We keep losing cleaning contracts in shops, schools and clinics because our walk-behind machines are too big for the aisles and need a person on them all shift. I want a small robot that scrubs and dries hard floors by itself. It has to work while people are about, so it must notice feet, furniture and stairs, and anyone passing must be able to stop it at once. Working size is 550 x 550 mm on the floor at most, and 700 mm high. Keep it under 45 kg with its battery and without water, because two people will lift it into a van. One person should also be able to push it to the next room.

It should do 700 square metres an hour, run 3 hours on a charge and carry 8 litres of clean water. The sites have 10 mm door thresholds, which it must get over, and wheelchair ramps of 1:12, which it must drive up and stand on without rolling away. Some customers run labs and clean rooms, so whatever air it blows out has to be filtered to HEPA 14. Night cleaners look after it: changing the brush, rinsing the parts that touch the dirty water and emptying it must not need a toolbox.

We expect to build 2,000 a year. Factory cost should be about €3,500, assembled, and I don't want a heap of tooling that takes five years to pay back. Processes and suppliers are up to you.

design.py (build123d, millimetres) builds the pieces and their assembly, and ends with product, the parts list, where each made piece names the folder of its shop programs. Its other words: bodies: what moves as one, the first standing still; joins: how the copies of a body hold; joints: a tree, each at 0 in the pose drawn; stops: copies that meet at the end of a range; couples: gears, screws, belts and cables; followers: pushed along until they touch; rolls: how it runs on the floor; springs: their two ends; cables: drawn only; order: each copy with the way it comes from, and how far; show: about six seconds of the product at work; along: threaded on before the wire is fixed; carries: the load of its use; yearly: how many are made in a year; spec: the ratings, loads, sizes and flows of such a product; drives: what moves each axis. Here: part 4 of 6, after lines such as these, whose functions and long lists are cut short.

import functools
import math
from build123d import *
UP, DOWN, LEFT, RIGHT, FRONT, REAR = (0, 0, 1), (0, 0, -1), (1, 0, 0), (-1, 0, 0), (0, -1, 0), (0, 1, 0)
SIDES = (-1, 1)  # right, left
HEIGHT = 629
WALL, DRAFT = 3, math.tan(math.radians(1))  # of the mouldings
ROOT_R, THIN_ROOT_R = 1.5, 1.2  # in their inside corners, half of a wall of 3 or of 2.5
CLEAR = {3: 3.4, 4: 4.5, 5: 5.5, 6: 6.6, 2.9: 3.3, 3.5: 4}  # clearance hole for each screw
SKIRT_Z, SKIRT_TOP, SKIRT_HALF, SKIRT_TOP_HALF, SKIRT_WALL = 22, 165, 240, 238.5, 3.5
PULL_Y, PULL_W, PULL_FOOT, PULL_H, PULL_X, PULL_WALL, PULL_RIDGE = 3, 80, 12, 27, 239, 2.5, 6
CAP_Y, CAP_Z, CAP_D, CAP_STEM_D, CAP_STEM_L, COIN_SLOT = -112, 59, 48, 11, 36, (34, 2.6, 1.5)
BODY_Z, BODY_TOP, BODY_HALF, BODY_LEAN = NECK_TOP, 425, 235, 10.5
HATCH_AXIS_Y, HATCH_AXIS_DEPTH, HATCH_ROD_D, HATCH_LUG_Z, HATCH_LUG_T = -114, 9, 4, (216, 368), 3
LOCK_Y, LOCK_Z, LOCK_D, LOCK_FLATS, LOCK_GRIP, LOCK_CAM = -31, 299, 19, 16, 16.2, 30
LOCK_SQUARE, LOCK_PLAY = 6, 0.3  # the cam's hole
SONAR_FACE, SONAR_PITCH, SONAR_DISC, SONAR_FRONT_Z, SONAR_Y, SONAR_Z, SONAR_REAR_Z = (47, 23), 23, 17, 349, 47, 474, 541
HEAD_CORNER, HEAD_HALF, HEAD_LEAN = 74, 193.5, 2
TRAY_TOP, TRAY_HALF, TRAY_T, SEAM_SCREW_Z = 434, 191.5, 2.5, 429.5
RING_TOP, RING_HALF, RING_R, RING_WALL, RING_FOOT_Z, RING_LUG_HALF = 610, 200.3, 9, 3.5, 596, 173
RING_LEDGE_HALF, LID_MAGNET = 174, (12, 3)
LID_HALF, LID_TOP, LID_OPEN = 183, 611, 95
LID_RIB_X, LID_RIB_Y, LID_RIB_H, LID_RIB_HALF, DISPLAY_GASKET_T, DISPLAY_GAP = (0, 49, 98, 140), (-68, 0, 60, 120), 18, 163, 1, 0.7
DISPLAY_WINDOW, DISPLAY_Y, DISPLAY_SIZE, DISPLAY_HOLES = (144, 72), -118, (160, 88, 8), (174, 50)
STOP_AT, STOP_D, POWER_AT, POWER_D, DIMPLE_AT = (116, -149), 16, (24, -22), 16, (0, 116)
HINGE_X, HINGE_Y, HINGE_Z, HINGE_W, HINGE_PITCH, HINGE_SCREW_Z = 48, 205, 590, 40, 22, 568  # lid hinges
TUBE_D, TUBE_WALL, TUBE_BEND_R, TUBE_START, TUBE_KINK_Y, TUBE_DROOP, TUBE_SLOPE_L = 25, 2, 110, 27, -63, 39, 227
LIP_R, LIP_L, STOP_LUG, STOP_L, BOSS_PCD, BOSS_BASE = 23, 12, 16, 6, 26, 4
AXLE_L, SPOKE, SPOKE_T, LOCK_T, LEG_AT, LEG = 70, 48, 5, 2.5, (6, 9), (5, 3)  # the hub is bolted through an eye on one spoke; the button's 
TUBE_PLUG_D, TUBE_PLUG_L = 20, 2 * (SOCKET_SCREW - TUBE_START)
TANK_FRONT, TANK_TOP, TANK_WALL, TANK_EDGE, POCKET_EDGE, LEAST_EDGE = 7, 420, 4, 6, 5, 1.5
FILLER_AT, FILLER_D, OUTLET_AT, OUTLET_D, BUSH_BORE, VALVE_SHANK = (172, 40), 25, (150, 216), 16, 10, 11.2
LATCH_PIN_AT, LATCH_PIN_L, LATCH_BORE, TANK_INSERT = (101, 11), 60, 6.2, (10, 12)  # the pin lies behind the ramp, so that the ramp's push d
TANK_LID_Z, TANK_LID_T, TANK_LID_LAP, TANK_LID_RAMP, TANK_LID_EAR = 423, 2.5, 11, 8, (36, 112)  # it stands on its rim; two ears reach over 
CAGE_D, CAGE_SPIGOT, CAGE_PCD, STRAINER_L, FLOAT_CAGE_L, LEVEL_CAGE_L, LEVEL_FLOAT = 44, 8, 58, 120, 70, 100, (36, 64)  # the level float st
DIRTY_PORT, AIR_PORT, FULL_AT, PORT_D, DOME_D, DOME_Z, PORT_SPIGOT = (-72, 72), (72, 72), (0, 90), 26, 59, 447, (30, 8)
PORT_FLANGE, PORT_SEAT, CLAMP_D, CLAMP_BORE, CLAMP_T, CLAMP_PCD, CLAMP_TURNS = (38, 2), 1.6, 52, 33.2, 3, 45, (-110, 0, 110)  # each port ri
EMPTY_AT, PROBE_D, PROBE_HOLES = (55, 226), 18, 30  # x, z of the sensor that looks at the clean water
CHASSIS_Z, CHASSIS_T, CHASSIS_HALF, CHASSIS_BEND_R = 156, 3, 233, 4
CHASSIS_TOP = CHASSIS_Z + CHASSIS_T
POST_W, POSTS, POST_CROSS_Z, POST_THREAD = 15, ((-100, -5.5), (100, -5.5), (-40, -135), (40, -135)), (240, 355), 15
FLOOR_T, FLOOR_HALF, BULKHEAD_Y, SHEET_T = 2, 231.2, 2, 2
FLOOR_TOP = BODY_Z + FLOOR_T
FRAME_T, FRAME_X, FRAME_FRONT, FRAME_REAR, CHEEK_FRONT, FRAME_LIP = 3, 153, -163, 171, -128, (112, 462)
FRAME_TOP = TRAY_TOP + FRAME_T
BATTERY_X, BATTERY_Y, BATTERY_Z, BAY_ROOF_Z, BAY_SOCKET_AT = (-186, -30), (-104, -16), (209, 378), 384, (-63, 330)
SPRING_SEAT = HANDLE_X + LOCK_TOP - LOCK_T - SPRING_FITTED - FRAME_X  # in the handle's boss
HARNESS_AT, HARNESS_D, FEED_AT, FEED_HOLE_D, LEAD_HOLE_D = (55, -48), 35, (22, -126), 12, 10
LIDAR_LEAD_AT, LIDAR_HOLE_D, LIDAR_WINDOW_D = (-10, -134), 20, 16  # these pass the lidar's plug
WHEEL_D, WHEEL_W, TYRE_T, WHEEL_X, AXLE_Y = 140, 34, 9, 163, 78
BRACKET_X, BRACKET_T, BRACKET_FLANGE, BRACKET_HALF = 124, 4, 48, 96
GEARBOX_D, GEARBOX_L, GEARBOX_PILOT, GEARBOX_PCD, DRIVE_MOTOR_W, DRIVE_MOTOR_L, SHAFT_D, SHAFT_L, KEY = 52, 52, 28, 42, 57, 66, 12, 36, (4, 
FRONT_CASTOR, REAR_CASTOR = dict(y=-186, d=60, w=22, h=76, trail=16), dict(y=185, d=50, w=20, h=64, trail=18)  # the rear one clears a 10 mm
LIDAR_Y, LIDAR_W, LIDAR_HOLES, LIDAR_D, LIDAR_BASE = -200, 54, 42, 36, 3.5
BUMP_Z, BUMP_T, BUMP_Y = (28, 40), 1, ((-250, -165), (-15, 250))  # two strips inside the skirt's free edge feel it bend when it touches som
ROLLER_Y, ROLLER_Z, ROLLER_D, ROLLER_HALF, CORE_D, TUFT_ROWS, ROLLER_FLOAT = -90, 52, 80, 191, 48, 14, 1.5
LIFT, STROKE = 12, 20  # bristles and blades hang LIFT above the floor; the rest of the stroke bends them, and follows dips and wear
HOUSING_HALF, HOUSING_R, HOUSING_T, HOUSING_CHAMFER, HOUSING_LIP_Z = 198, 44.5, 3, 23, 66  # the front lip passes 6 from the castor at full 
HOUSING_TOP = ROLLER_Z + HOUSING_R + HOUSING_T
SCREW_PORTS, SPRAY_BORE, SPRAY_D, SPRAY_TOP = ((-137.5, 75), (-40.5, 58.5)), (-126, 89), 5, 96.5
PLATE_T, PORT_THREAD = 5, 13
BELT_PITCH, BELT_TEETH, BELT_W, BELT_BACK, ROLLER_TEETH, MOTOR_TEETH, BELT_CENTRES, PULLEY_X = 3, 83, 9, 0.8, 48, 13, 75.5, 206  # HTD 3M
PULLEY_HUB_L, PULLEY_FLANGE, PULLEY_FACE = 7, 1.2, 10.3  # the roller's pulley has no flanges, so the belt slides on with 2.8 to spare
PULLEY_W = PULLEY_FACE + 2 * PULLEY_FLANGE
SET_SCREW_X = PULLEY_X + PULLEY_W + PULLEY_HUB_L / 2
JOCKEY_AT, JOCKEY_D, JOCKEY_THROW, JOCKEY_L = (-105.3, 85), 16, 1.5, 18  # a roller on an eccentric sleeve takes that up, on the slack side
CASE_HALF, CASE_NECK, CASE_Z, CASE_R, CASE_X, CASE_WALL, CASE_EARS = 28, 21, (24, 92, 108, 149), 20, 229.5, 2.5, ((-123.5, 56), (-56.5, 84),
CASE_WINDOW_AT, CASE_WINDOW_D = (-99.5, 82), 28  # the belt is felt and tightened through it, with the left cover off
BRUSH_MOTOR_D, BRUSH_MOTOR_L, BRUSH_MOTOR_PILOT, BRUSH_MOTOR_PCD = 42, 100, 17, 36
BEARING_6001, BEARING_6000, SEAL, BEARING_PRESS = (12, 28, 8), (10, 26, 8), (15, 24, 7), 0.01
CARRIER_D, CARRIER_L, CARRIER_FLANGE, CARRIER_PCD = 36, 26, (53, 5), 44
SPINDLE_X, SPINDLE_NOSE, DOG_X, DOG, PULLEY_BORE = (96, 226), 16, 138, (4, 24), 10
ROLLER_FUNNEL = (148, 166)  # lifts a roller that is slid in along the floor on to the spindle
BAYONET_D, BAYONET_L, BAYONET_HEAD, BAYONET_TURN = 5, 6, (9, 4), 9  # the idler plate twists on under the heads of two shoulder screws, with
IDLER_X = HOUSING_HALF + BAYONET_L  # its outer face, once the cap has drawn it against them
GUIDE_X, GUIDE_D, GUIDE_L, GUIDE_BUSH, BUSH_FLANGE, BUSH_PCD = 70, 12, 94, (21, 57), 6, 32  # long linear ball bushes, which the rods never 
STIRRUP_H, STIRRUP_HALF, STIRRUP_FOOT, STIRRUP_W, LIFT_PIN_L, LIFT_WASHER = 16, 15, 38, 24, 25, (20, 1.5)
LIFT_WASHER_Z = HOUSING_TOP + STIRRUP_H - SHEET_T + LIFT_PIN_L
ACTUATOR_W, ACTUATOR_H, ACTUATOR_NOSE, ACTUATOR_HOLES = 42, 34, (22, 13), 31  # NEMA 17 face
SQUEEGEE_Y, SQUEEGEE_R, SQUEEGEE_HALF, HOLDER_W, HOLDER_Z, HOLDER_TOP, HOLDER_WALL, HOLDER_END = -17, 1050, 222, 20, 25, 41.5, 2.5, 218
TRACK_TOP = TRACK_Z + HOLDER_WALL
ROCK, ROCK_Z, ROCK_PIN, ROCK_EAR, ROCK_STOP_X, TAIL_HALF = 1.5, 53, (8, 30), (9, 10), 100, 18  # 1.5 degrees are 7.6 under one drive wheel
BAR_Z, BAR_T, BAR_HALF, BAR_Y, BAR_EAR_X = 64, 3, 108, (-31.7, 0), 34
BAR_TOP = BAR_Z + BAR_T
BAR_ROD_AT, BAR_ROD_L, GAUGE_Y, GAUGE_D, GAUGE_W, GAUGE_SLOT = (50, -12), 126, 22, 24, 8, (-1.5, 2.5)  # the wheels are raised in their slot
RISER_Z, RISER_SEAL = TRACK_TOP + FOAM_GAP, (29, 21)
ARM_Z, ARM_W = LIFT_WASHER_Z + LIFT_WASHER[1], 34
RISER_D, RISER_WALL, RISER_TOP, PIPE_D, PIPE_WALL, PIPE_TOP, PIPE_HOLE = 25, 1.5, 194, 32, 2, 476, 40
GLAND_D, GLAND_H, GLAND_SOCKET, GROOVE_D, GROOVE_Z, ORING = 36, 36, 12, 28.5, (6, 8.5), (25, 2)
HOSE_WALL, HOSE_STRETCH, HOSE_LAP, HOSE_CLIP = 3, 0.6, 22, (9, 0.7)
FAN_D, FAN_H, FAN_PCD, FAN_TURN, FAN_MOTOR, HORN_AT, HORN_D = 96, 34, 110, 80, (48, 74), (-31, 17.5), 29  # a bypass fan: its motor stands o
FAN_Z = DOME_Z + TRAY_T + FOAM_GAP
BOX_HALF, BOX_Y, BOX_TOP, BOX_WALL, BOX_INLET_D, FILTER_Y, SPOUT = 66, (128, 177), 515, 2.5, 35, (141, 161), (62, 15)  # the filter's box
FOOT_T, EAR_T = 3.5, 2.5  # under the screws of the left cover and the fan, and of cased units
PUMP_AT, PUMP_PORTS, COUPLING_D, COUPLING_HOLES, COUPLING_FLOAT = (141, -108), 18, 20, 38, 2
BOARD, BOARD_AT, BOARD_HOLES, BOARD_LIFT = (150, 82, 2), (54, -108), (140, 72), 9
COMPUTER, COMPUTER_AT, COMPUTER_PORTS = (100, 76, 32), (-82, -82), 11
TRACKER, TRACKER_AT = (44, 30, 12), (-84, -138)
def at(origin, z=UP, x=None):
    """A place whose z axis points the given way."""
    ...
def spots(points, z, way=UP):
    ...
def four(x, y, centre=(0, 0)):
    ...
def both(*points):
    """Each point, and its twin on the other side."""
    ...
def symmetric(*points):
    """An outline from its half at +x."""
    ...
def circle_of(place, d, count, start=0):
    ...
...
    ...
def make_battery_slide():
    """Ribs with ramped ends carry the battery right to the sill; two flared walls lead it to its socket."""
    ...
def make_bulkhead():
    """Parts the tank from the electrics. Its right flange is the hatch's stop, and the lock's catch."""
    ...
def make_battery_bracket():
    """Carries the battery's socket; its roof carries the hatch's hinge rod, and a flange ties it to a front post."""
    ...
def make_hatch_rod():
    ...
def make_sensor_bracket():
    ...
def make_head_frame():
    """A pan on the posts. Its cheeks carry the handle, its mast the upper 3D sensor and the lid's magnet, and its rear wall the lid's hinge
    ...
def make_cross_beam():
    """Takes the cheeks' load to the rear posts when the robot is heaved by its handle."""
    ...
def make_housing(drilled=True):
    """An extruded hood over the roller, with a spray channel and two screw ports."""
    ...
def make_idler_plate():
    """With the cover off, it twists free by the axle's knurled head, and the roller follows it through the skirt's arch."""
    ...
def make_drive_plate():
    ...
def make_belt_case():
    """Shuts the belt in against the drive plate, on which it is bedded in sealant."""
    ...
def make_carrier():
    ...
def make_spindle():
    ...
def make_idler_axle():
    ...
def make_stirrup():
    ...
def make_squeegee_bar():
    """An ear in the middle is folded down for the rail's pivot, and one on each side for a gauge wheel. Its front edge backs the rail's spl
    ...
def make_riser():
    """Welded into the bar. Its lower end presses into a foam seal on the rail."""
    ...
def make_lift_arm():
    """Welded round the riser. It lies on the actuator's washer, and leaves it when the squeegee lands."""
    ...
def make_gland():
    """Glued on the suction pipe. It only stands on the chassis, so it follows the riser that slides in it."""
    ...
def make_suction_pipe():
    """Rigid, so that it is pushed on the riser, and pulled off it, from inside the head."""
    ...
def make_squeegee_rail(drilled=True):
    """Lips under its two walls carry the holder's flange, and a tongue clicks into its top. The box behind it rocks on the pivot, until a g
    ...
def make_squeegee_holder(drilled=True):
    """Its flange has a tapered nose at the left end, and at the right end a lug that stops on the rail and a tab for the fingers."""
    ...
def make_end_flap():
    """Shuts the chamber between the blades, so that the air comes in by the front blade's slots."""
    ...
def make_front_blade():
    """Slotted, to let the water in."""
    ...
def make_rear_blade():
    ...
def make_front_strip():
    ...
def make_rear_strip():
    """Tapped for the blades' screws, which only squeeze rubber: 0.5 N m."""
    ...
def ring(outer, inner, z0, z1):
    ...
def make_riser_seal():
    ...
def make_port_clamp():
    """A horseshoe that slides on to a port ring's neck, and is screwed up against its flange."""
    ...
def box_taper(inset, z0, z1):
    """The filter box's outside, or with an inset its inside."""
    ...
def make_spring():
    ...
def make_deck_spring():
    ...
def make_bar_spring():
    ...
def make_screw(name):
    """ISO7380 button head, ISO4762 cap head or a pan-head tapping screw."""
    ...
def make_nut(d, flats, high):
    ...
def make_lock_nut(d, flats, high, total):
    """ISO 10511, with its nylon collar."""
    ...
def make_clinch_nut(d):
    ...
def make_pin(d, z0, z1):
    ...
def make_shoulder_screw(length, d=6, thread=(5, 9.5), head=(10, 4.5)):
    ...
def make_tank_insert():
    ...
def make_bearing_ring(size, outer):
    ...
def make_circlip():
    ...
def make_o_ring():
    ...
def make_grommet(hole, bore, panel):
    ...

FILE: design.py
def make_gearbox():
    with BuildPart() as gearbox:
        add(spun([(0, -GEARBOX_L), (GEARBOX_D / 2, -GEARBOX_L), (GEARBOX_D / 2, 0, 0.5), (GEARBOX_PILOT / 2, 0), (GEARBOX_PILOT / 2, 3), (7.55, 3), (7.55, -24), (0, -24)]))
        holes(circle_of(Location(), GEARBOX_PCD, 4, 45), 5, 0, -10)
    return gearbox.part


def make_drive_motor():
    end = -GEARBOX_L - DRIVE_MOTOR_L
    with BuildPart() as motor:
        add(prism(rectangle(DRIVE_MOTOR_W, DRIVE_MOTOR_W, 9), -GEARBOX_L, end + 22))
        add(rod(DRIVE_MOTOR_W - 9, end + 22, end))  # brake and encoder
        add(block(DRIVE_MOTOR_W / 2, DRIVE_MOTOR_W / 2 + 5, -7, 7, end + 24, end + 38))  # keyed socket
    return motor.part


def key_shape(deep=0):
    return stadium((KEY[1], KEY[0]), SHAFT_D / 2 - 2.5, SHAFT_D / 2 + 1.5 + deep, at((0, 0, 23), LEFT, UP))


def make_drive_shaft():
    with BuildPart() as shaft:
        add(spun([(0, -23.9), (7.5, -23.9), (7.5, 10), (SHAFT_D / 2, 10), (SHAFT_D / 2, SHAFT_L - 1), (SHAFT_D / 2 - 0.5, SHAFT_L - 0.5), (2.5, SHAFT_L - 0.5), (2.5, SHAFT_L - 13), (0, SHAFT_L - 13)]))
        add(key_shape())  # DIN 6885 key, sold with the gearmotor
    return shaft.part


def make_wheel_centre():
    """Lies as on its gearbox."""
    r, z1 = WHEEL_D / 2 - TYRE_T, WHEEL_X - BRACKET_X + BRACKET_T
    z0 = z1 - WHEEL_W
    with BuildPart() as centre:
        add(spun([(SHAFT_D / 2 + 0.02, 10), (13, 10), (13, z1 - 11, 3), (r - 4, z1 - 7, 3), (r - 4, z0), (r, z0), (r, z1), (r - 4, z1), (r - 5, z1 - 2), (12, z1 - 2), (11, SHAFT_L), (SHAFT_D / 2 + 0.02, SHAFT_L)]))
        cut(block(0, SHAFT_D / 2 + 1.8, -KEY[0] / 2 - 0.02, KEY[0] / 2 + 0.02, 0, z1))
        holes(circle_of(Pos(0, 0, z1), 2 * r - 22, 6), 6, 0, -4)
    return centre.part


def make_tyre():
    r, z1 = WHEEL_D / 2, WHEEL_X - BRACKET_X + BRACKET_T
    with BuildPart() as tyre:
        add(spun([(r - TYRE_T, z1 - WHEEL_W), (r, z1 - WHEEL_W, 5), (r, z1, 5), (r - TYRE_T, z1)]))
    return tyre.part


def castor_axle(d, h, trail, **_):
    return at((0, trail, d / 2 - h), LEFT)


def make_castor_plate():
    with BuildPart() as plate:
        add(prism(rectangle(60, 60, 6), 0, -2))
        add(spun([(0, -2), (16, -2), (19, -5), (4, -5), (4, -11.1), (6, -11.1), (6, -12.5), (0, -12.5)]))  # upper race and king pin
        holes(spots(MOUNT_HOLES, 0), CLEAR[5], 0, -2)
    return plate.part


def make_castor_fork(castor):
    axle, half = castor_axle(**castor), castor["w"] / 2 + 1
    y, z = axle.position.Y, axle.position.Z
    with BuildPart() as fork:
        add(prism(folded(symmetric((half + 1, z - 8), (half + 1, -10)), 2, 1), -40, 40, Plane.XZ))
        keep(prism([(-18, -8), (18, -8), (y + 8, z - 7, 6), (y - 6, z - 7, 6), (-18, -16)], -20, 20, Plane.YZ))
        add(spun([(4.1, -5.1), (19, -5.1), (20, -9), (4.1, -9)]))  # lower race
        holes([Location()], 8.2)
        add(rod(6, -half - 2, half + 2, axle))
        add([hexagon(10, side * (half + 2), side * (half + 5), axle) for side in SIDES])
    return fork.part


def make_castor_wheel(castor):
    r, w = castor["d"] / 2, castor["w"] / 2
    profile = symmetric((w + 0.8, 3.1), (w + 0.8, 7), (w - 3, 8), (w - 3, r - 8), (w, r - 7), (w, r, 7))
    with BuildPart() as wheel:
        add(castor_axle(**castor) * spun([(radius, z, *rest) for z, radius, *rest in profile]))
    return wheel.part


def make_roller():
    """Rings of nylon tufts, set in a chevron on a plastic core; z is the robot's x."""
    root, tip, rings = CORE_D / 2 - 1, ROLLER_D / 2, 24
    pitch, bore, mouth, (neck, funnel) = (2 * ROLLER_HALF - 11) / (rings - 1), SEAL[0] / 2 + 0.1, CARRIER_D / 2 + 2, ROLLER_FUNNEL
    slot = symmetric((DOG[0] / 2 + 0.1, DOG_X - DOG[0] / 2 - ROLLER_FLOAT), (DOG[0] / 2 + 0.1, DOG_X + 5), (7, neck + 10))
    star = [(r * math.cos(a), r * math.sin(a)) for k in range(TUFT_ROWS) for r, off in ((root, -0.1), (tip, -0.13), (tip, 0.13), (root, 0.1)) for a in [2 * math.pi * k / TUFT_ROWS + off]]
    with BuildPart() as roller:
        add(rod(CORE_D, -ROLLER_HALF, ROLLER_HALF))
        add([prism(star, -5, 5, Rot(0, 0, 7 * abs(k - (rings - 1) / 2)) * Pos(0, 0, pitch * (k - (rings - 1) / 2))) for k in range(rings)])
        cut(spun([(0, SPINDLE_X[0] - 3), (bore, SPINDLE_X[0] - 3), (bore, neck), (mouth, funnel), (mouth, ROLLER_HALF), (0, ROLLER_HALF)]))
        cut(*[prism(slot, -DOG[1] / 2 - 1, DOG[1] / 2 + 1, Rot(0, 0, turn) * Plane.YZ.location) for turn in (0, 60, 120)])  # flared slots take the spindle's cross pin
        cut(rod(BEARING_6000[1] - 0.08, -ROLLER_HALF, BEARING_6000[2] - ROLLER_HALF), rod(20, -ROLLER_HALF, 16 - ROLLER_HALF))
    return roller.part


def pitch_radius(teeth):
    return teeth * BELT_PITCH / (2 * math.pi)


def make_pulley(teeth, bore, hub, screw, flanged):
    """Its hub points away from the bearings."""
    pitch_r, top = pitch_radius(teeth), PULLEY_W + PULLEY_HUB_L
    rim = [(r * math.cos(a), r * math.sin(a)) for k in range(teeth) for r, off in ((pitch_r - 0.38, -1.1), (pitch_r - 1.66, -0.7), (pitch_r - 1.66, 0.7), (pitch_r - 0.38, 1.1)) for a in [(k * BELT_PITCH + off) / pitch_r]]
    with BuildPart() as pulley:
        add([prism(rim, 0, PULLEY_W), rod(hub, PULLEY_W, top)])
        if flanged:
            add([rod(2 * pitch_r + 3.4, z, z + PULLEY_FLANGE) for z in (0, PULLEY_W - PULLEY_FLANGE)])
        cut(rod(bore, 0, top), rod(screw, 0, hub, SET_SCREW_PLACE))
    return pulley.part


def make_jockey_sleeve():
    """Turned by its hexagon about the screw, which passes off its middle."""
    screw = Pos(-JOCKEY_THROW, 0, 0)
    with BuildPart() as sleeve:
        add([rod(13, 0, 3.4), rod(11, 3.4, JOCKEY_L - 3), hexagon(10, JOCKEY_L - 3, JOCKEY_L, screw)])
        holes([screw], 5.1, 0, JOCKEY_L)
    return sleeve.part


def make_case_plug():
    r = CASE_WINDOW_D / 2
    with BuildPart() as plug:
        add(spun([(0, 1.5), (r + 2, 1.5, 1), (r + 2, 0), (r + 0.1, 0), (r + 0.1, -CASE_WALL), (r + 0.8, -CASE_WALL), (r - 0.5, -CASE_WALL - 1), (r - 2.5, -CASE_WALL - 1), (r - 2.5, 0), (0, 0)]))
    return plug.part


def make_set_screw(d, length):
    with BuildPart() as screw:
        add(spun([(0, -length), (0.38 * d, -length), (d / 2, 0.12 * d - length), (d / 2, 0), (0, 0)]))
        cut(hexagon(d / 2, 0, -0.39 * length))
    return screw.part


def belt_line(out=0):
    """The belt's pitch line, or one so far outside it: round the roller's pulley at the origin and the motor's along x, and behind the tension roller."""
    wheels = [(Vector(0, 0), pitch_radius(ROLLER_TEETH) + out), (Vector(BELT_CENTRES, 0), pitch_radius(MOTOR_TEETH) + out),
              (Vector(JOCKEY_AT[1] - ROLLER_Z, ROLLER_Y - JOCKEY_AT[0]), out - JOCKEY_D / 2 - BELT_BACK)]
    runs = list(zip(wheels, [*wheels[1:], wheels[0]]))
    normals = [(b - a).normalized().rotate(Axis.Z, -math.degrees(math.acos((ra - rb) / (b - a).length))) for (a, ra), (b, rb) in runs]
    edges = []
    for ((a, ra), (b, rb)), normal, following in zip(runs, normals, [*normals[1:], normals[0]]):
        middle = (normal + following).normalized() * (-1 if rb > 0 and normal.cross(following).Z < 0 else 1)
        edges += [Edge.make_line(a + normal * ra, b + normal * rb), Edge.make_three_point_arc(b + normal * rb, b + middle * rb, b + following * rb)]
    return Wire(edges)


def make_belt():
    pitch_line = belt_line()
    inward = math.copysign(1, Vector(UP).cross(pitch_line % 0).dot(-(pitch_line @ 0)))
    spot = lambda u, depth: pitch_line @ u + Vector(UP).cross(pitch_line % u) * (inward * depth)
    start = pitch_line @ 0
    phase = 0.5 - math.atan2(start.Y, start.X) / math.tau * ROLLER_TEETH  # its teeth lie in the roller pulley's grooves
    teeth = [spot((k + share + phase) / BELT_TEETH % 1, depth) for k in range(BELT_TEETH) for share, depth in ((0.15, 0.38), (0.33, 1.5), (0.67, 1.5), (0.85, 0.38))]
    with BuildPart() as belt:
        extrude(Face(belt_line(BELT_BACK), [Wire.make_polygon(teeth)]), amount=BELT_W, dir=UP)
    return belt.part


def make_brush_motor():
    with BuildPart() as motor:
        add(spun([(0, -BRUSH_MOTOR_L), (BRUSH_MOTOR_D / 2, -BRUSH_MOTOR_L, 2), (BRUSH_MOTOR_D / 2, 0), (BRUSH_MOTOR_PILOT / 2, 0), (BRUSH_MOTOR_PILOT / 2, 2), (2.55, 2), (2.55, -30), (0, -30)]))
        holes(circle_of(Location(), BRUSH_MOTOR_PCD, 4, 45), 4, 0, -6)
    return motor.part


def make_brush_motor_shaft():
    with BuildPart() as shaft:
        add(rod(5, -29.9, SPINDLE_X[1] - HOUSING_HALF))
        cut(block(2, 3, -3, 3, SET_SCREW_X - HOUSING_HALF - 8, 40))
    return shaft.part


ROD_END_Z = ARM_Z - CHASSIS_TOP  # the actuator's rod ends here, raised


def make_actuator():
    with BuildPart() as actuator:
        add(prism(rectangle(ACTUATOR_W, ACTUATOR_W, 4), 0, ACTUATOR_H))
        add(rod(ACTUATOR_NOSE[0], 0, -ACTUATOR_NOSE[1]))
        cut(rod(10.1, -ACTUATOR_NOSE[1], 5), rod(15, 5, 9 + STROKE))
        holes(spots(four(ACTUATOR_HOLES / 2, ACTUATOR_HOLES / 2), 0), 3, 0, 6)
    return actuator.part


def make_actuator_rod():
    with BuildPart() as plunger:
        add(spun([(2.5, ROD_END_Z), (5, ROD_END_Z), (5, 5 + STROKE), (7, 5 + STROKE), (7, 9 + STROKE), (0, 9 + STROKE), (0, ROD_END_Z + 12), (2.5, ROD_END_Z + 12)]))
    return plunger.part


def make_guide_bush():
    """A long linear ball bush with a two-flat flange."""
    (d, length), screws = GUIDE_BUSH, circle_of(Location(), BUSH_PCD, 2)
    with BuildPart() as bush:
        add(rod(2 * d, 0, BUSH_FLANGE) & block(-d, d, -13.5, 13.5, 0, BUSH_FLANGE))
        add(rod(d, 0, BUSH_FLANGE - length))
        holes([Location()], GUIDE_D + 0.04, BUSH_FLANGE, -length)
        holes(screws, CLEAR[4], 0, BUSH_FLANGE)
    return bush.part


def make_guide_rod(length):
    with BuildPart() as guide:
        add(spun([(0, 0), (GUIDE_D / 2, 0), (GUIDE_D / 2, length - 1), (GUIDE_D / 2 - 1, length), (0, length)]))
        cut(at((0, 0, 0), DOWN) * tapped_blind(6, 5, POST_THREAD))
    return guide.part


def make_gauge_stud():
    with BuildPart() as stud:
        add([rod(5, -10, 0), hexagon(8, 0, 2.5), rod(6, 2.5, GAUGE_W + 2.7), rod(9, GAUGE_W + 2.7, GAUGE_W + 4)])
    return stud.part


def make_gauge_wheel():
    with BuildPart() as wheel:
        add(spun([(3.03, 2.6), (GAUGE_D / 2, 2.6, 2), (GAUGE_D / 2, GAUGE_W + 2.6, 2), (3.03, GAUGE_W + 2.6)]))
    return wheel.part


def make_barb():
    with BuildPart() as barb:
        add([hexagon(8, 0, 3), rod(5, 0, -5), rod(4.5, 3, 12)])
        holes([Location()], 2.5, 12, -5)
    return barb.part


def make_hose():
    low, high, top = Vector(0, SQUEEGEE_Y, PIPE_TOP + 2), Vector(*DIRTY_PORT, PIPE_TOP + 2), PIPE_TOP - HOSE_LAP
    with BuildLine() as path:
        Line((0, SQUEEGEE_Y, top), low)
        ThreePointArc(low, (low + high) / 2 + Vector(UP) * (high - low).length / 2, high)
        Line(high, (*DIRTY_PORT, DOME_Z + TRAY_T + 2))
    with BuildPart() as hose:
        add(swept(path.wire(), PIPE_D + 2 * HOSE_WALL, PIPE_D - HOSE_STRETCH))
    return hose.part


def make_hose_clip():
    """Its wing screw is turned by hand."""
    (wide, t), r = HOSE_CLIP, PIPE_D / 2 + HOSE_WALL - 0.2
    screw = at((0, -r - 4, wide / 2), LEFT)
    with BuildPart() as clip:
        add([rod(2 * (r + t), 0, wide), block(-6, 8, -r - 8, -r + 2, 0, wide), rod(6, 7, 15, screw), screw * block(-1.25, 1.25, -8, 8, 14, 26)])
        cut(rod(2 * r, 0, wide))
    return clip.part

def make_port_ring():
    """A flanged bellows, drawn squeezed from 26 to 22. It follows a tank that is 2.5 high or low; its lip turns up, and the vacuum draws it tight."""
    r, low, neck = PORT_SPIGOT[0] / 2 + 0.3, TANK_LID_Z + TANK_LID_T + 0.2 - DOME_Z, -PORT_SPIGOT[1] - 1.4
    with BuildPart() as bellows:
        add(spun(folded([(r, 0), (r, neck), (22.5, neck - 3), (r - 0.5, neck - 6.5), (23, low), (26.5, low + 2.5)], 1.4, 0.1)))
        add(spun([(r, 0), (PORT_FLANGE[0] / 2, 0), (PORT_FLANGE[0] / 2, -PORT_FLANGE[1]), (r, -PORT_FLANGE[1])]))
    return bellows.part


def make_fan():
    """The volute with its tangential horn, on three legs; the motor above it has cooling slots of its own."""
    r, (motor, top), foot, horn = FAN_D / 2, FAN_MOTOR, FRAME_TOP - FAN_Z, at((HORN_AT[0], 0, HORN_AT[1]), REAR)
    legs, reach = circle_of(Location(), FAN_PCD, 3, FAN_TURN), BOX_Y[0] + 7 - AIR_PORT[1]
    with BuildPart() as fan:
        add([spun([(PORT_D / 2, 0), (r, 0, 3), (r, FAN_H, 4), (motor / 2, FAN_H), (motor / 2, top, 3), (0, top), (0, 44), (3.05, 44), (3.05, 2.5), (PORT_D / 2, 2.5)]), rod(HORN_D, 0, reach, horn)])
        add([prism(rectangle(19, 11, 5), foot, foot + FOOT_T, place * Pos(-3.5, 0, 0)) for place in legs])
        add([place * block(-13, -8, -4, 4, foot, 2) for place in legs])
        cut(rod(FAN_D - 5, 2.5, FAN_H - 2.5), rod(HORN_D - 4, 0, reach, horn))
        holes(legs, CLEAR[3], foot, foot + FOOT_T)
        cut(*[place * block(-2, 2, -3, 3, z, z + 7) for place in circle_of(Location(), motor, 8, 22.5) for z in (FAN_H + 4, top - 12)])
    return fan.part


def make_impeller():
    with BuildPart() as impeller:
        add([rod(FAN_D - 24, 20, 22), rod(6, 22, 43.9)])
        add([place * Rot(0, 0, 35) * block(-10, 12, -0.6, 0.6, 6, 20) for place in circle_of(Location(), 48, 9)])
    return impeller.part


def make_filter():
    """A pleated panel in a soft frame. Its top plate shuts the box, and has a fin to pull it by."""
    (y0, y1), floor, half = FILTER_Y, FRAME_TOP + BOX_WALL, BOX_HALF - BOX_WALL - 6
    pleats = [(half * (k / 18 - 1), y0 + 3 + (y1 - y0 - 8) * (k % 2)) for k in range(37)]
    with BuildPart() as cassette:
        add(box_taper(BOX_WALL - 0.3, floor, BOX_TOP) & block(-100, 100, y0, y1, floor, BOX_TOP))
        fillet(cassette.edges().filter_by(lambda edge: abs(edge.center().X) > half and edge.center().Z < BOX_TOP - 1), ROOT_R)
        cut(block(1 - half, half - 1, y0, y1, floor + 4, BOX_TOP - 6))
        add(prism([*pleats, *[(x, y + 2) for x, y in pleats[::-1]]], floor + 3, BOX_TOP - 5))
        add([box_taper(BOX_WALL - 0.3, BOX_TOP - 3, BOX_TOP), box_taper(0, BOX_TOP, BOX_TOP + 2), block(-20, 20, y0 + 8, y1 - 8, BOX_TOP, BOX_TOP + 12)])
    return cassette.part


def make_cage(length, slots):
    """A slotted cup on a spigot under the tank's lid. Its two hooks twist under the heads of two screws."""
    r, hook = CAGE_D / 2, -CAGE_SPIGOT
    with BuildPart() as cage:
        add(spun([(0, 0), (r + 2, 0), (r + 2, -10), (r - 1, -length, 3), (0, -length)]))
        add(prism(rectangle(12, CAGE_PCD + 10, 3), hook, hook - 2))
        cut(spun([(0, 0), (r + 1, 0), (r, -1), (r, -9), (r - 3, 2 - length), (0, 2 - length)]))  # its mouth is chamfered
        cut(*[stadium((8 + CLEAR[2.9], CLEAR[2.9]), hook, hook - 2, Pos(side * 4, side * CAGE_PCD / 2, 0)) for side in SIDES])
        cut(*[place * block(-6, 6, -30 / slots, 30 / slots, 8 - length, -14) for place in circle_of(Location(), CAGE_D, slots)])
    return cage.part


def make_level_cage():
    """Six narrow ribs guide the float."""
    guide, wall, top, foot = LEVEL_FLOAT[0] / 2 + 0.4, CAGE_D / 2 + 1, -CAGE_SPIGOT - 1, 2 - LEVEL_CAGE_L
    rib = [(guide, foot), (wall - 3, foot), (wall, top), (guide, top)]
    with BuildPart() as cage:
        add(make_cage(LEVEL_CAGE_L, 6))
        add([prism(rib, -0.6, 0.6, place * Plane.XZ.location) for place in circle_of(Location(), 0, 6, 30)])
    return cage.part


def make_float():
    with BuildPart() as ball:
        Sphere(17)
    return ball.part


def make_level_float():
    d, high = LEVEL_FLOAT
    with BuildPart() as drum:
        add(spun([(0, 0), (d / 2, 0, 4), (d / 2, high, 4), (0, high)]))
    return drum.part


def make_probe(nose):
    """A flanged sensor, whose nose looks through a sheet."""
    with BuildPart() as probe:
        add([rod(PROBE_D, -nose, 16), stadium((PROBE_HOLES + 10, PROBE_D + 6), 0, EAR_T)])
        holes(circle_of(Location(), PROBE_HOLES, 2), CLEAR[3], 0, EAR_T)
    return probe.part


def make_bump_strip(y0, y1):
    with BuildPart() as strip:
        add(skirt_cone(SKIRT_WALL, *BUMP_Z))
        cut(skirt_cone(SKIRT_WALL + BUMP_T, *BUMP_Z))
        keep(block(-250, 250, y0, y1, *BUMP_Z))
    return strip.part


def make_filler_plug():
    with BuildPart() as plug:
        add(spun([(0.75, 1.5), (15, 1.5, 1), (15, 0), (FILLER_D / 2 + 0.05, 0), (FILLER_D / 2 + 0.05, -7), (FILLER_D / 2 - 3, -9), (FILLER_D / 2 - 3, -1), (0.75, -1)]))  # vented
    return plug.part


def make_tank_valve():
    """Its barbed shank squeezes the tank's rubber bush by 20%."""
    flange, shank, barb = TANK_FRONT - BULKHEAD_Y - SHEET_T, VALVE_SHANK / 2, -TANK_WALL - 2
    with BuildPart() as valve:
        add(spun([(0, 20), (2.8, 20), (4, 16), (4, flange), (9, flange), (9, 2), (shank, 2), (shank, barb), (shank + 0.6, barb), (5, barb - 4), (5, -36), (0, -36)]))
        cut(rod(4, 20, -34), block(-6, 6, -1, 1, -32, -12))  # passage, and the screen's windows
    return valve.part


def make_coupling():
    """Its funnel catches the valve's nose up to 5 off centre. It floats under the heads of two step screws, and the tank's bush gives the rest."""
    with BuildPart() as coupling:
        add([rod(COUPLING_D, -SHEET_T, 24), stadium((COUPLING_HOLES + 14, COUPLING_D + 2), 0, EAR_T), rod(4.5, 24, 33)])
        holes(circle_of(Location(), COUPLING_HOLES, 2), 4 + 2 * COUPLING_FLOAT, 0, EAR_T)
        cut(spun([(0, -SHEET_T), (8, -SHEET_T), (4.05, 4), (4.05, 16), (1.5, 16), (1.5, 33), (0, 33)]))
    return coupling.part


def make_pump():
    axis = at((0, 0, OUTLET_AT[1] + 2 - FLOOR_TOP), REAR)
    with BuildPart() as pump:
        add([prism(rectangle(56, 16, 7), 0, 3), rod(29, -40, 10, axis), prism(rectangle(32, 32, 5), 10, 32, axis)])
        add([rod(4.5, 32, 42, axis * Pos(side * PUMP_PORTS / 2, 2, 0)) for side in SIDES])
        cut(*[rod(3, 20, 42, axis * Pos(side * PUMP_PORTS / 2, 2, 0)) for side in SIDES])
        holes(spots(both((23, 0)), 3), CLEAR[3], 0, -3)
    return pump.part


def make_battery():
    (x0, x1), (y0, y1), (z0, z1) = BATTERY_X, BATTERY_Y, BATTERY_Z
    with BuildPart() as battery:
        add(block(x0, x1, y0, y1, z0, z1))
        fillet(battery.edges(), 6)
        cut(prism(rectangle(30.6, 14.6, 3), 0, 17, SOCKET_PLACE))
        cut(prism(rectangle(60, 26, 10), 0, -16, at((x0, (y0 + y1) / 2, z1 - 40), RIGHT)))  # hand hold
    return battery.part


def make_battery_socket():
    with BuildPart() as socket:
        add([prism(rectangle(52, 36, 3), 0, 6), tapered(rectangle(30, 14, 3), (0, 6), (0, 11), (-2.5, 16))])
        holes([Location()], 31, 0, 2.5)  # room for the terminals
        holes(spots(both((20, 0)), 0), 3, 0, 6)
    return socket.part


def socket_of(size, sockets, k):
    """The floor of a module's socket."""
    return Pos(size[0] * ((k + 0.5) / sockets - 0.5), 0, size[2] - 4)


def make_module(size, sockets, ears_along_y=False):
    """A cased unit with an ear at each end, and keyed sockets on top."""
    w, l, h = size
    turn, span = (90, l) if ears_along_y else (0, w)
    with BuildPart() as module:
        add([prism(rectangle(w, l, 3), 0, h), prism(rectangle(span + 20, 16, 4), 0, EAR_T, Rot(0, 0, turn))])
        holes(circle_of(Location(), span + 10, 2, turn), CLEAR[3], 0, EAR_T)
        cut(*[socket_of(size, sockets, k) * block(-3.5, 3.5, -6, 6, 0, 4) for k in range(sockets)])
    return module.part


def make_camera(size, nose, eyes):
    """A 3D sensor whose back lies on z = 0. Its lenses and emitters are given as (x, y, diameter)."""
    w, h, deep = size
    with BuildPart() as camera:
        add(stadium((w, h), 0, deep))
        if nose:
            add(stadium(nose[:2], deep, deep + nose[2]))
        face = deep + (nose[2] if nose else 0)
        for x, y, d in eyes:
            cut(Pos(x, y, face) * spun([(0, 0), (d / 2, 0), (d / 2, -2.5), (d / 3, -2.5), (d / 3, -1), (0, -0.5)]))
        holes(spots(both((22.5, 0)), 0), 3, 0, 7)
    return camera.part


def make_sonar():
    with BuildPart() as sonar:
        add([stadium([size - 0.2 for size in SONAR_FACE], 0.3, -WALL), stadium((SONAR_FACE[0] + 8, SONAR_FACE[1] + 6), -WALL, -15)])
        for place in spots(both((SONAR_PITCH / 2, 0)), 0):
            cut(rod(SONAR_DISC + 1.4, 1, -1, place).cut(rod(SONAR_DISC - 0.6, 1, -1, place)))
    return sonar.part


def make_lidar():
    r, top = LIDAR_D / 2, BODY_Z - SKIRT_TOP - 1.5
    with BuildPart() as lidar:
        add(prism(rectangle(LIDAR_W, LIDAR_W, 4), 0, LIDAR_BASE))
        add(spun([(0, 2), (r + 3, 2), (r + 3, 6, 1), (r - 5, 7), (r - 1, 22, 8), (r - 1, top, 1.5), (0, top)]))
        add(block(-6, 6, r, r + 6, 2, 17))  # socket
        holes(spots(four(LIDAR_HOLES / 2, LIDAR_HOLES / 2), LIDAR_BASE), CLEAR[3])
    return lidar.part


def make_display():
    w, l, h = DISPLAY_SIZE
    with BuildPart() as display:
        add([prism(rectangle(w, l, 2), 0, -h), prism(rectangle(DISPLAY_HOLES[0] + 10, DISPLAY_HOLES[1] + 10, 4), -h, -h - 2)])
        holes(spots(four(DISPLAY_HOLES[0] / 2, DISPLAY_HOLES[1] / 2), 0), CLEAR[2.9])
    return display.part


def make_led_strip():
    half = lambda z: LID_HALF + WALL + 0.3 * (z - RING_FOOT_Z) / (RING_TOP - 1 - RING_FOOT_Z)
    levels = (RING_FOOT_Z + 1, RING_FOOT_Z + 9)
    with BuildPart() as strip:
        add(pad(*[(half(z) + 1.5, z) for z in levels], corner=HEAD_CORNER))
        cut(pad(*[(half(z), z) for z in levels], corner=HEAD_CORNER))
    return strip.part


def make_stop_body():
    with BuildPart() as body:
        add(spun([(0, -30), (7.5, -30), (7.5, -11), (STOP_D / 2, -11), (STOP_D / 2, 0), (11, 0), (11, 5), (6.1, 5), (6.1, -8), (0, -8)]))
    return body.part


def make_stop_head():
    top = HEIGHT - LID_TOP
    with BuildPart() as head:
        add(spun([(0, -5), (6, -5), (6, 8), (11.2, 8), (11.2, 4), (12.2, 4), (12.2, 8), (13, 9), (14, top, 1.5), (0, top)]))
        holes(circle_of(Pos(0, 0, top), 30, 8), 4, 0, -7)  # notches to twist it by
    return head.part


def make_power_button():
    with BuildPart() as button:
        add(spun([(0, -22), (POWER_D / 2, -22), (POWER_D / 2, 0), (9, 0), (8.5, 0.8), (6.3, 0.8), (6.3, 0.2), (6, 0.2), (6, 0.7), (0, 0.7)]))
    return button.part


def make_hinge_base():
    """The fixed leaf of a torque hinge, which is screwed to the frame's rear wall."""
    axis, seat = at((0, HINGE_Y, HINGE_Z), LEFT), on_head(REAR, 0, HINGE_SCREW_Z)
    with BuildPart() as base:
        add(seat * block(-HINGE_W / 2, HINGE_W / 2, -7, 16, -WALL, 2))
        for side in SIDES:
            add(prism([(HINGE_Y - 6, HINGE_Z - 14), (HINGE_Y + 4, HINGE_Z - 2), (HINGE_Y - 3, HINGE_Z), (HINGE_Y - 6, HINGE_Z - 6)], side * 10, side * HINGE_W / 2, Plane.YZ))
            add(rod(10, side * 10, side * HINGE_W / 2, axis))
        add(rod(4, -10, 10, axis))
        holes([seat * Pos(side * HINGE_PITCH / 2, 0, 2) for side in SIDES], CLEAR[4], 0, -2 - WALL)
    return base.part


def make_hinge_leaf():
    """A lug behind its knuckle meets the fixed leaf when the lid is open."""
    axis, z = at((0, HINGE_Y, HINGE_Z), LEFT), RING_FOOT_Z
    lug = on_head(REAR, 0, HINGE_SCREW_Z) * block(-9.9, 9.9, 13, 20, 2, 7)
    with BuildPart() as leaf:
        add([block(-HINGE_W / 2, HINGE_W / 2, RING_LUG_HALF - 7, HINGE_Y - 6, z - 2, z), block(-9.9, 9.9, HINGE_Y - 6, HINGE_Y, z - 3, z), rod(10, -9.9, 9.9, axis)])
        add(lug.rotate(Axis(axis.position, LEFT), LID_OPEN))
        holes([axis], 4.02, -10, 10)
        holes(spots(both((HINGE_PITCH / 2, RING_LUG_HALF)), z), CLEAR[3.5])
    return leaf.part


def make_lock_barrel():
    with BuildPart() as barrel:
        add(rod(LOCK_D, 0, 0.2 - LOCK_GRIP) & block(-10, 10, -LOCK_FLATS / 2, LOCK_FLATS / 2, -20, 0))
        add(spun([(0, 0), (11.5, 0), (11.5, 1.5), (10.5, 2.5), (0, 2.5)]))
        holes([Location()], 13.1, 3, -20)
    return barrel.part


def make_lock_plug():
    with BuildPart() as plug:
        add([rod(13, 2.5, -LOCK_GRIP), prism(rectangle(LOCK_SQUARE - LOCK_PLAY, LOCK_SQUARE - LOCK_PLAY, 0), -LOCK_GRIP - 1.9, -LOCK_GRIP)])
        cut(block(-1.1, 1.1, -4, 4, -9, 3), rod(4, -LOCK_GRIP - 2, -LOCK_GRIP + 5))  # keyway, and the cam screw's hole
    return plug.part


def make_lock_cam():
    with BuildPart() as cam:
        add(prism([(-8, -8, 7.9), (LOCK_CAM, -8, 3), (LOCK_CAM, 8, 3), (-8, 8, 7.9)], -LOCK_GRIP, -LOCK_GRIP - 2))
        cut(prism(rectangle(LOCK_SQUARE, LOCK_SQUARE, 0), -LOCK_GRIP - 2, -LOCK_GRIP))
    return cam.part


# The assembly

SCREWS = {
    "Skirt screw": (SKIRT_SCREWS, "ISO7380 M4x12"), "Deck cover screw": (DECK_SCREWS + NECK_SCREWS, "ISO7380 M4x8"),
    "Lidar screw": (LIDAR_SCREWS, "ISO7380 M3x12"), "Pull screw": (PULL_SCREWS, "ISO7380 M5x8"),
    "Seam screw": (SEAM_SCREWS, "TAPPING 2.9x9.5"), "Tube screw": (SOCKET_SCREWS, "ISO7380 M4x16"),
    "Chassis screw": (BRACKET_SCREWS + MOUNT_SCREWS + KEEL_SCREWS, "ISO7380 M5x8"), "Gearbox screw": (GEARBOX_SCREWS, "ISO4762 M5x12"),
    "Wheel screw": ([place * Pos(0, 0, SHAFT_L + 1) for place in DRIVE_PLACES], "ISO7380 M5x10"), "Castor screw": (CASTOR_SCREWS, "ISO7380 M5x8"),
    "Post foot screw": (POST_FOOT_SCREWS, "ISO7380 M6x16"), "Post top screw": (POST_TOP_SCREWS, "ISO7380 M6x16"),
    "Bush screw": (GUIDE_SCREWS, "ISO7380 M4x12"), "Rod screw": (ROD_SCREWS, "ISO7380 M6x12"),
    "Lift screw": (ACTUATOR_SCREWS, "ISO7380 M3x8"), "Stirrup screw": (STIRRUP_SCREWS, "ISO7380 M4x10"),
    "Plate screw": (PLATE_SCREWS, "ISO7380 M4x16"), "Plug screw": (PLUG_SCREWS, "ISO7380 M6x16"),
    "Carrier screw": (CARRIER_SCREWS, "ISO7380 M4x10"), "Motor screw": (BRUSH_MOTOR_SCREWS, "ISO7380 M4x10"),
    "Cover screw": (COVER_SCREWS + CASE_SCREWS, "ISO7380 M4x8"), "Tension screw": (JOCKEY_SCREWS, "ISO7380 M5x25"), "Blade screw": (BLADE_SCREWS, "ISO7380 M4x30"), "Flap screw": (FLAP_SCREWS, "TAPPING 2.9x9.5"),
    "Floor screw": (FLOOR_SCREWS, "TAPPING 3.5x9.5"), "Post screw": (BULKHEAD_SCREWS + CAMERA_BRACKET_SCREWS, "ISO7380 M4x10"),
    "Bay screw": (BAY_SCREWS + SLIDE_SCREWS + PUMP_SCREWS, "ISO7380 M3x5"), "Socket screw": (BAY_SOCKET_SCREWS, "ISO7380 M3x6"),
    "Driver screw": (DRIVER_SCREWS, "ISO7380 M3x5"), "Drop screw": (DROP_SCREWS, "ISO7380 M3x5"), "Sensor screw": (CAMERA_SCREWS, "ISO7380 M3x8"),
    "Tray screw": (TRAY_SCREWS, "ISO7380 M3x6"), "Beam screw": (BEAM_SCREWS, "ISO7380 M5x6"), "Panel screw": (PANEL_SCREWS, "TAPPING 3.5x13"),
    "Shell screw": (REAR_SHELL_SCREWS, "TAPPING 3.5x9.5"), "Boss screw": (BOSS_SCREWS, "ISO4762 M5x16"),
    "Fan screw": (FAN_SCREWS, "ISO7380 M3x6"), "Box screw": (BOX_SCREWS + EBOX_SCREWS, "ISO7380 M3x5"), "Box lid screw": (EBOX_LID_SCREWS, "TAPPING 2.9x9.5"),
    "Board screw": (BOARD_SCREWS + MODULE_SCREWS, "ISO7380 M3x5"), "Ring screw": (RING_SCREWS, "TAPPING 3.5x9.5"),
    "Display screw": (DISPLAY_SCREWS, "TAPPING 2.9x9.5"), "Leaf screw": (LID_HINGE_SCREWS, "TAPPING 3.5x13"),
    "Bracket screw": (BAY_POST_SCREWS, "ISO7380 M4x8"), "Cage screw": (CAGE_SCREWS, "TAPPING 2.9x9.5"), "Port screw": (PORT_SCREWS, "ISO7380 M3x8"),
    "Hinge screw": (FRAME_HINGE_SCREWS, "ISO7380 M4x10"), "Cam screw": ([LOCK_PLACE * at((0, 0, -LOCK_GRIP - 2), DOWN)], "ISO7380 M4x6"),
}
STOP_PLACE, POWER_PLACE, DISPLAY_PLACE = Pos(*STOP_AT, LID_TOP), Pos(*POWER_AT, LID_TOP), Pos(0, DISPLAY_Y, LID_TOP - WALL - DISPLAY_GAP)
BOARD_PLACE, COMPUTER_PLACE, TRACKER_PLACE = Pos(*BOARD_AT, FRAME_TOP + BOARD_LIFT), Pos(*COMPUTER_AT, FRAME_TOP), Pos(*TRACKER_AT, FRAME_TOP)
PULLEY_PLACES = [ROLLER_PLACE * Pos(x, 0, PULLEY_X) for x in (0, BELT_CENTRES)]
BEARING_PLACES = [ROLLER_PLACE * Pos(0, 0, HOUSING_HALF - k * BEARING_6001[2]) for k in (2, 1)]
IDLER_BEARING_PLACE = ROLLER_PLACE * Pos(0, 0, -ROLLER_HALF)


def screws(name):
    places, size = SCREWS[name]
    return [place * make_screw(size) for place in places]


if __name__ == "__main__":
    pull, stud, boss, hub, lock_ring, lock_button = make_pull(), make_stud(), make_boss(), make_hub(), make_lock_ring(), make_lock_button()
    tube_plug, end_flap, port_ring, port_clamp = make_tube_plug(), make_end_flap(), make_port_ring(), make_port_clamp()
    drive_bracket, post, bar_spring = make_drive_bracket(), make_post(), make_bar_spring()
    spring, sonar = make_spring(), make_sonar()
    assembly = Compound(children=[
        Pos() * make_skirt(),  # Skirt-1
        Pos() * make_deck_cover(),  # Deck cover-1
        Pos() * make_right_cover(),  # Right cover-1
        Pos() * make_left_cover(),  # Left cover-1
        CAP_PLACE * make_cap(),  # Cap-1
        CAP_PLACE * at((0, 0, -CAP_STEM_L), DOWN) * ring(6, 5, -8, 0),  # Insert-1
        at((PLATE_T - IDLER_X, CAP_Y, CAP_Z), RIGHT) * make_pin(5, 0, 16),  # Clinch stud-1
        *[place * pull for place in PULL_PLACES],  # Pull
        Pos() * make_body_shell(),  # Body shell-1
        *[place * stud for place in STUD_PLACES],  # Stud
        *[place * at((0, 0, -WALL), DOWN) * make_nut(5, 8, 4.7) for place in STUD_PLACES],  # Stud nut
        Pos() * make_hatch(),  # Hatch-1
        HATCH_HINGE * make_hatch_rod(),  # Hatch rod-1
        *[hatch_lug(z) * Pos(0, 0, beyond) * ring(9.6, HATCH_ROD_D - 0.04, 0, 1) for z, beyond in zip(HATCH_LUG_Z, (-1, HATCH_LUG_T))],  # Rod clip
        LOCK_PLACE * make_lock_barrel(),  # Lock barrel-1
        LOCK_PLACE * make_lock_plug(),  # Lock plug-1
        LOCK_PLACE * make_lock_cam(),  # Lock cam-1
        LOCK_PLACE * Pos(0, 0, -WALL - 3) * make_nut(LOCK_D, 22, 3),  # Lock nut-1
        Pos() * make_tank(),  # Tank-1
        Pos() * make_tank_lid(),  # Tank lid-1
        Pos() * make_tank_gasket(),  # Tank gasket-1
        Pos(*DIRTY_PORT, TANK_LID_Z) * make_cage(STRAINER_L, 12),  # Strainer-1
        Pos(*AIR_PORT, TANK_LID_Z) * make_cage(FLOAT_CAGE_L, 6),  # Float cage-1
        Pos(*FULL_AT, TANK_LID_Z) * make_level_cage(),  # Level cage-1
        Pos(*AIR_PORT, TANK_LID_Z - FLOAT_CAGE_L + 19) * make_float(),  # Float-1
        LEVEL_FLOAT_PLACE * make_level_float(),  # Level float-1
        FULL_PLACE * make_probe(FRAME_T - 0.5),  # Full sensor-1
        EMPTY_PLACE * make_probe(SHEET_T + 0.5),  # Empty sensor-1
        Pos(*FILLER_AT, TANK_TOP) * make_filler_plug(),  # Filler plug-1
        OUTLET_PLACE * make_grommet(OUTLET_D, BUSH_BORE, TANK_WALL),  # Tank bush-1
        OUTLET_PLACE * make_tank_valve(),  # Tank valve-1
        LATCH_PLACES[0] * make_latch(),  # Latch-1
        LATCH_PLACES[1] * make_left_latch(),  # Left latch-1
        *[place * make_tank_insert() for place in LATCH_PINS],  # Tank insert

        *[place * make_shoulder_screw(LATCH_PIN_L) for place in LATCH_PINS],  # Latch pin
        Pos() * make_tray(),  # Tray-1
        Pos() * make_band(),  # Band-1
        Pos() * make_panel(),  # Panel-1
        BEZEL_PLACE * make_bezel(),  # Bezel-1
        Pos() * make_rear_shell(),  # Rear shell-1
        Pos() * make_light_ring(),  # Light ring-1
        Pos() * make_led_strip(),  # LED strip-1
        Pos() * make_lid(),  # Lid-1
        DISPLAY_PLACE * make_display(),  # Display-1
        DISPLAY_PLACE * Pos(0, 0, DISPLAY_GAP - DISPLAY_GASKET_T) * make_display_gasket(),  # Display gasket-1
        MAGNET_PLACE * make_pin(LID_MAGNET[0], 0, LID_MAGNET[1]),  # Lid magnet-1
        STOP_PLACE * make_stop_body(),  # Stop switch-1
        STOP_PLACE * make_stop_head(),  # Stop button-1
        POWER_PLACE * make_power_button(),  # Power button-1
        *[place * Pos(0, 0, -WALL - 3) * make_nut(16, 19, 3) for place in (STOP_PLACE, POWER_PLACE)],  # Panel nut
        *[place * make_hinge_base() for place in HINGE_PLACES],  # Hinge base
        *[place * make_hinge_leaf() for place in HINGE_PLACES],  # Hinge leaf
        *[place * boss for place in BOSS_PLACES],  # Boss
        *[place * at((0, 0, -BOSS_BASE - FRAME_T), DOWN) * make_lock_nut(5, 8, 4.7, 6.2) for place in BOSS_SCREWS + [p * Pos(0, 0, BOSS_BASE) for p in BOSS_PLACES]],  # Boss nut
        *[place * make_shoulder_screw(AXLE_L) for place in BOSS_PLACES],  # Handle bolt
        *[place * hub for place in HANDLE_PLACES],  # Hub
        *[place * lock_ring for place in LOCK_RING_PLACES],  # Lock ring
        *[place * lock_button for place in LOCK_RING_PLACES],  # Lock button
        *[place * spring for place in [p * Pos(0, 0, SPRING_SEAT) for p in BOSS_PLACES] + LATCH_PINS],  # Spring
        Pos() * make_handle_tube(),  # Handle tube-1
        *[place * at((TUBE_START, 0, TUBE_D / 2 - TUBE_WALL - TUBE_PLUG_D / 2), LEFT, UP) * tube_plug for place in HANDLE_PLACES],  # Tube plug
        Pos() * make_grip(),  # Grip-1
        Pos() * make_chassis(),  # Chassis-1
        *[place * at((0, 0, -PULL_WALL - CHASSIS_T), DOWN) * make_clinch_nut(5) for place in PULL_SCREWS],  # Clinch nut
        *[place * make_clinch_nut(4) for place in CHASSIS_NUTS],  # Chassis nut
        *[place * drive_bracket for place in BRACKET_PLACES],  # Drive bracket
        *[place * make_gearbox() for place in DRIVE_PLACES],  # Gearbox
        *[place * make_drive_motor() for place in DRIVE_PLACES],  # Drive motor
        *[place * make_drive_shaft() for place in DRIVE_PLACES],  # Drive shaft
        *[place * make_wheel_centre() for place in DRIVE_PLACES],  # Wheel centre
        *[place * make_tyre() for place in DRIVE_PLACES],  # Tyre
        *[place * Pos(0, 0, SHAFT_L) * ring(15, 5.3, 0, 1) for place in DRIVE_PLACES],  # Wheel washer
        Pos() * make_keel(),  # Keel-1
        CASTOR_PLACES[1] * make_castor_mount(),  # Castor mount-1
        CASTOR_PLACES[0] * make_castor_plate(),  # Front castor plate-1
        CASTOR_PLACES[0] * make_castor_fork(FRONT_CASTOR),  # Front castor fork-1
        CASTOR_PLACES[0] * make_castor_wheel(FRONT_CASTOR),  # Front castor wheel-1
        CASTOR_PLACES[1] * make_castor_plate(),  # Rear castor plate-1
        CASTOR_PLACES[1] * make_castor_fork(REAR_CASTOR),  # Rear castor fork-1
        CASTOR_PLACES[1] * make_castor_wheel(REAR_CASTOR),  # Rear castor wheel-1
        *[place * post for place in spots(POSTS, CHASSIS_TOP)],  # Post
        Pos() * make_floor(),  # Floor-1
        Pos() * make_bulkhead(),  # Bulkhead-1
        Pos() * make_battery_bracket(),  # Battery bracket-1
        Pos() * make_battery_slide(),  # Battery slide-1
        Pos() * make_sensor_bracket(),  # Sensor bracket-1
        Pos() * make_head_frame(),  # Head frame-1
        Pos() * make_cross_beam(),  # Cross beam-1
        *[Pos(*HARNESS_AT, z) * make_grommet(HARNESS_D, 28, t) for z, t in ((CHASSIS_TOP, CHASSIS_T), (FRAME_TOP, FRAME_T))],  # Grommet
        Pos(*HARNESS_AT, FLOOR_TOP) * make_grommet(HARNESS_D, 28, FLOOR_T),  # Floor grommet-1
        Pos(*FEED_AT, FLOOR_TOP) * make_grommet(LEAD_HOLE_D, 6.4, FLOOR_T),  # Small grommet-1
        Pos(*LIDAR_LEAD_AT, FLOOR_TOP) * make_grommet(LIDAR_HOLE_D, 15, FLOOR_T),  # Lidar grommet-1
        Pos(*FEED_AT, CHASSIS_TOP) * make_grommet(FEED_HOLE_D, 7, CHASSIS_T),  # Feed grommet-1
        Pos() * make_housing(),  # Housing-1
        *[place * make_shoulder_screw(BAYONET_L, BAYONET_D, (4, 8), BAYONET_HEAD) for place in BAYONET_PLACES],  # Bayonet screw
        SPRAY_PLUG_PLACE * Pos(0, 0, -0.5) * make_set_screw(6, 10),  # Spray plug-1
        Pos() * make_idler_plate(),  # Idler plate-1
        Pos() * make_drive_plate(),  # Drive plate-1
        ROLLER_PLACE * Pos(0, 0, HOUSING_HALF) * make_carrier(),  # Carrier-1
        *[place * make_bearing_ring(BEARING_6001, True) for place in BEARING_PLACES],  # Spindle bearing outer
        *[place * make_bearing_ring(BEARING_6001, False) for place in BEARING_PLACES],  # Spindle bearing inner
        BEARING_PLACES[0] * Pos(0, 0, -0.5 - SEAL[2]) * ring(SEAL[1], SEAL[0], 0, SEAL[2]),  # Seal-1
        ROLLER_PLACE * make_spindle(),  # Spindle-1
        ROLLER_PLACE * Pos(0, 0, HOUSING_HALF) * make_circlip(),  # Circlip-1
        ROLLER_PLACE * at((-DOG[1] / 2, 0, DOG_X), LEFT) * make_pin(DOG[0], 0, DOG[1]),  # Cross pin-1
        ROLLER_PLACE * make_roller(),  # Roller-1
        IDLER_BEARING_PLACE * make_bearing_ring(BEARING_6000, True),  # Idler bearing outer-1
        IDLER_BEARING_PLACE * make_bearing_ring(BEARING_6000, False),  # Idler bearing inner-1
        IDLER_PLACE * make_idler_axle(),  # Idler axle-1
        PULLEY_PLACES[0] * make_pulley(ROLLER_TEETH, PULLEY_BORE, 30, 5, False),  # Roller pulley-1
        PULLEY_PLACES[0] * SET_SCREW_PLACE * Pos(0, 0, PULLEY_BORE / 2 + 9.5) * make_set_screw(5, 10),  # Roller set screw-1
        PULLEY_PLACES[1] * make_pulley(MOTOR_TEETH, 5, 12, 3, True),  # Motor pulley-1
        PULLEY_PLACES[1] * SET_SCREW_PLACE * Pos(0, 0, 6) * make_set_screw(3, 4),  # Motor set screw-1
        PULLEY_PLACES[0] * Pos(0, 0, (PULLEY_W - BELT_W) / 2) * make_belt(),  # Belt-1
        JOCKEY_PLACE * make_jockey_sleeve(),  # Tension sleeve-1
        JOCKEY_PLACE * ring(JOCKEY_D, 11.06, 3.5, JOCKEY_L - 3.1),  # Tension roller-1
        Pos() * make_belt_case(),  # Belt case-1
        CASE_WINDOW * make_case_plug(),  # Case plug-1
        BRUSH_MOTOR_PLACE * make_brush_motor(),  # Brush motor-1
        BRUSH_MOTOR_PLACE * make_brush_motor_shaft(),  # Brush motor shaft-1
        *[place * make_guide_rod(GUIDE_L) for place in spots(both((GUIDE_X, ROLLER_Y)), HOUSING_TOP)],  # Guide rod
        *[place * make_guide_bush() for place in GUIDE_PLACES],  # Guide bush
        Pos(0, ROLLER_Y, HOUSING_TOP) * make_stirrup(),  # Stirrup-1
        *[place * at((0, 0, -HOUSING_T - SHEET_T), DOWN) * make_lock_nut(4, 7, 3.2, 5) for place in STIRRUP_SCREWS],  # Stirrup nut
        Pos(0, ROLLER_Y, HOUSING_TOP + STIRRUP_H) * make_deck_spring(),  # Deck spring-1
        at((0, ROLLER_Y, LIFT_WASHER_Z), DOWN) * make_shoulder_screw(LIFT_PIN_L),  # Lift pin-1
        Pos(0, ROLLER_Y, LIFT_WASHER_Z) * ring(LIFT_WASHER[0], 5.3, 0, LIFT_WASHER[1]),  # Lift washer-1
        ACTUATOR_PLACE * make_actuator(),  # Actuator-1
        ACTUATOR_PLACE * make_actuator_rod(),  # Actuator rod-1
        Pos(*FEED_AT, SPRAY_TOP) * make_barb(),  # Barb-1
        Pos() * make_squeegee_bar(),  # Squeegee bar-1
        Pos(0, SQUEEGEE_Y, RISER_Z) * make_riser(),  # Riser-1
        Pos() * make_lift_arm(),  # Lift arm-1
        *[place * make_guide_rod(BAR_ROD_L) for place in spots(both(BAR_ROD_AT), BAR_TOP)],  # Bar rod
        *[place * bar_spring for place in spots(both(BAR_ROD_AT), BAR_TOP)],  # Bar spring
        *[place * make_gauge_stud() for place in GAUGE_PLACES],  # Gauge stud
        *[place * make_gauge_wheel() for place in GAUGE_PLACES],  # Gauge wheel
        *[place * at((0, 0, -BAR_T), DOWN) * make_lock_nut(5, 8, 4.7, 6.2) for place in GAUGE_PLACES],  # Gauge nut
        GLAND_PLACE * make_gland(),  # Gland-1
        GLAND_PLACE * Pos(0, 0, GLAND_H - GLAND_SOCKET) * make_suction_pipe(),  # Suction pipe-1
        Pos(0, SQUEEGEE_Y, FRAME_TOP) * make_grommet(PIPE_HOLE, PIPE_D - 0.5, FRAME_T),  # Pipe grommet-1
        GLAND_PLACE * Pos(0, 0, sum(GROOVE_Z) / 2) * make_o_ring(),  # O-ring-1
        Pos() * make_squeegee_rail(),  # Squeegee rail-1
        Pos(0, SQUEEGEE_Y, TRACK_TOP) * make_riser_seal(),  # Riser seal-1
        ROCK_PLACE * make_shoulder_screw(ROCK_PIN[1], ROCK_PIN[0], (6, 11), (13, 5.5)),  # Rail pivot-1
        ROCK_PLACE * at((0, 0, -BAR_T), DOWN) * make_nut(6, 11, 5),  # Weld nut-1
        Pos() * make_squeegee_holder(),  # Squeegee holder-1
        Pos() * make_front_blade(),  # Front blade-1
        Pos() * make_rear_blade(),  # Rear blade-1
        Pos() * make_front_strip(),  # Front strip-1
        Pos() * make_rear_strip(),  # Rear strip-1
        *[place * end_flap for place in FLAP_PLACES],  # End flap
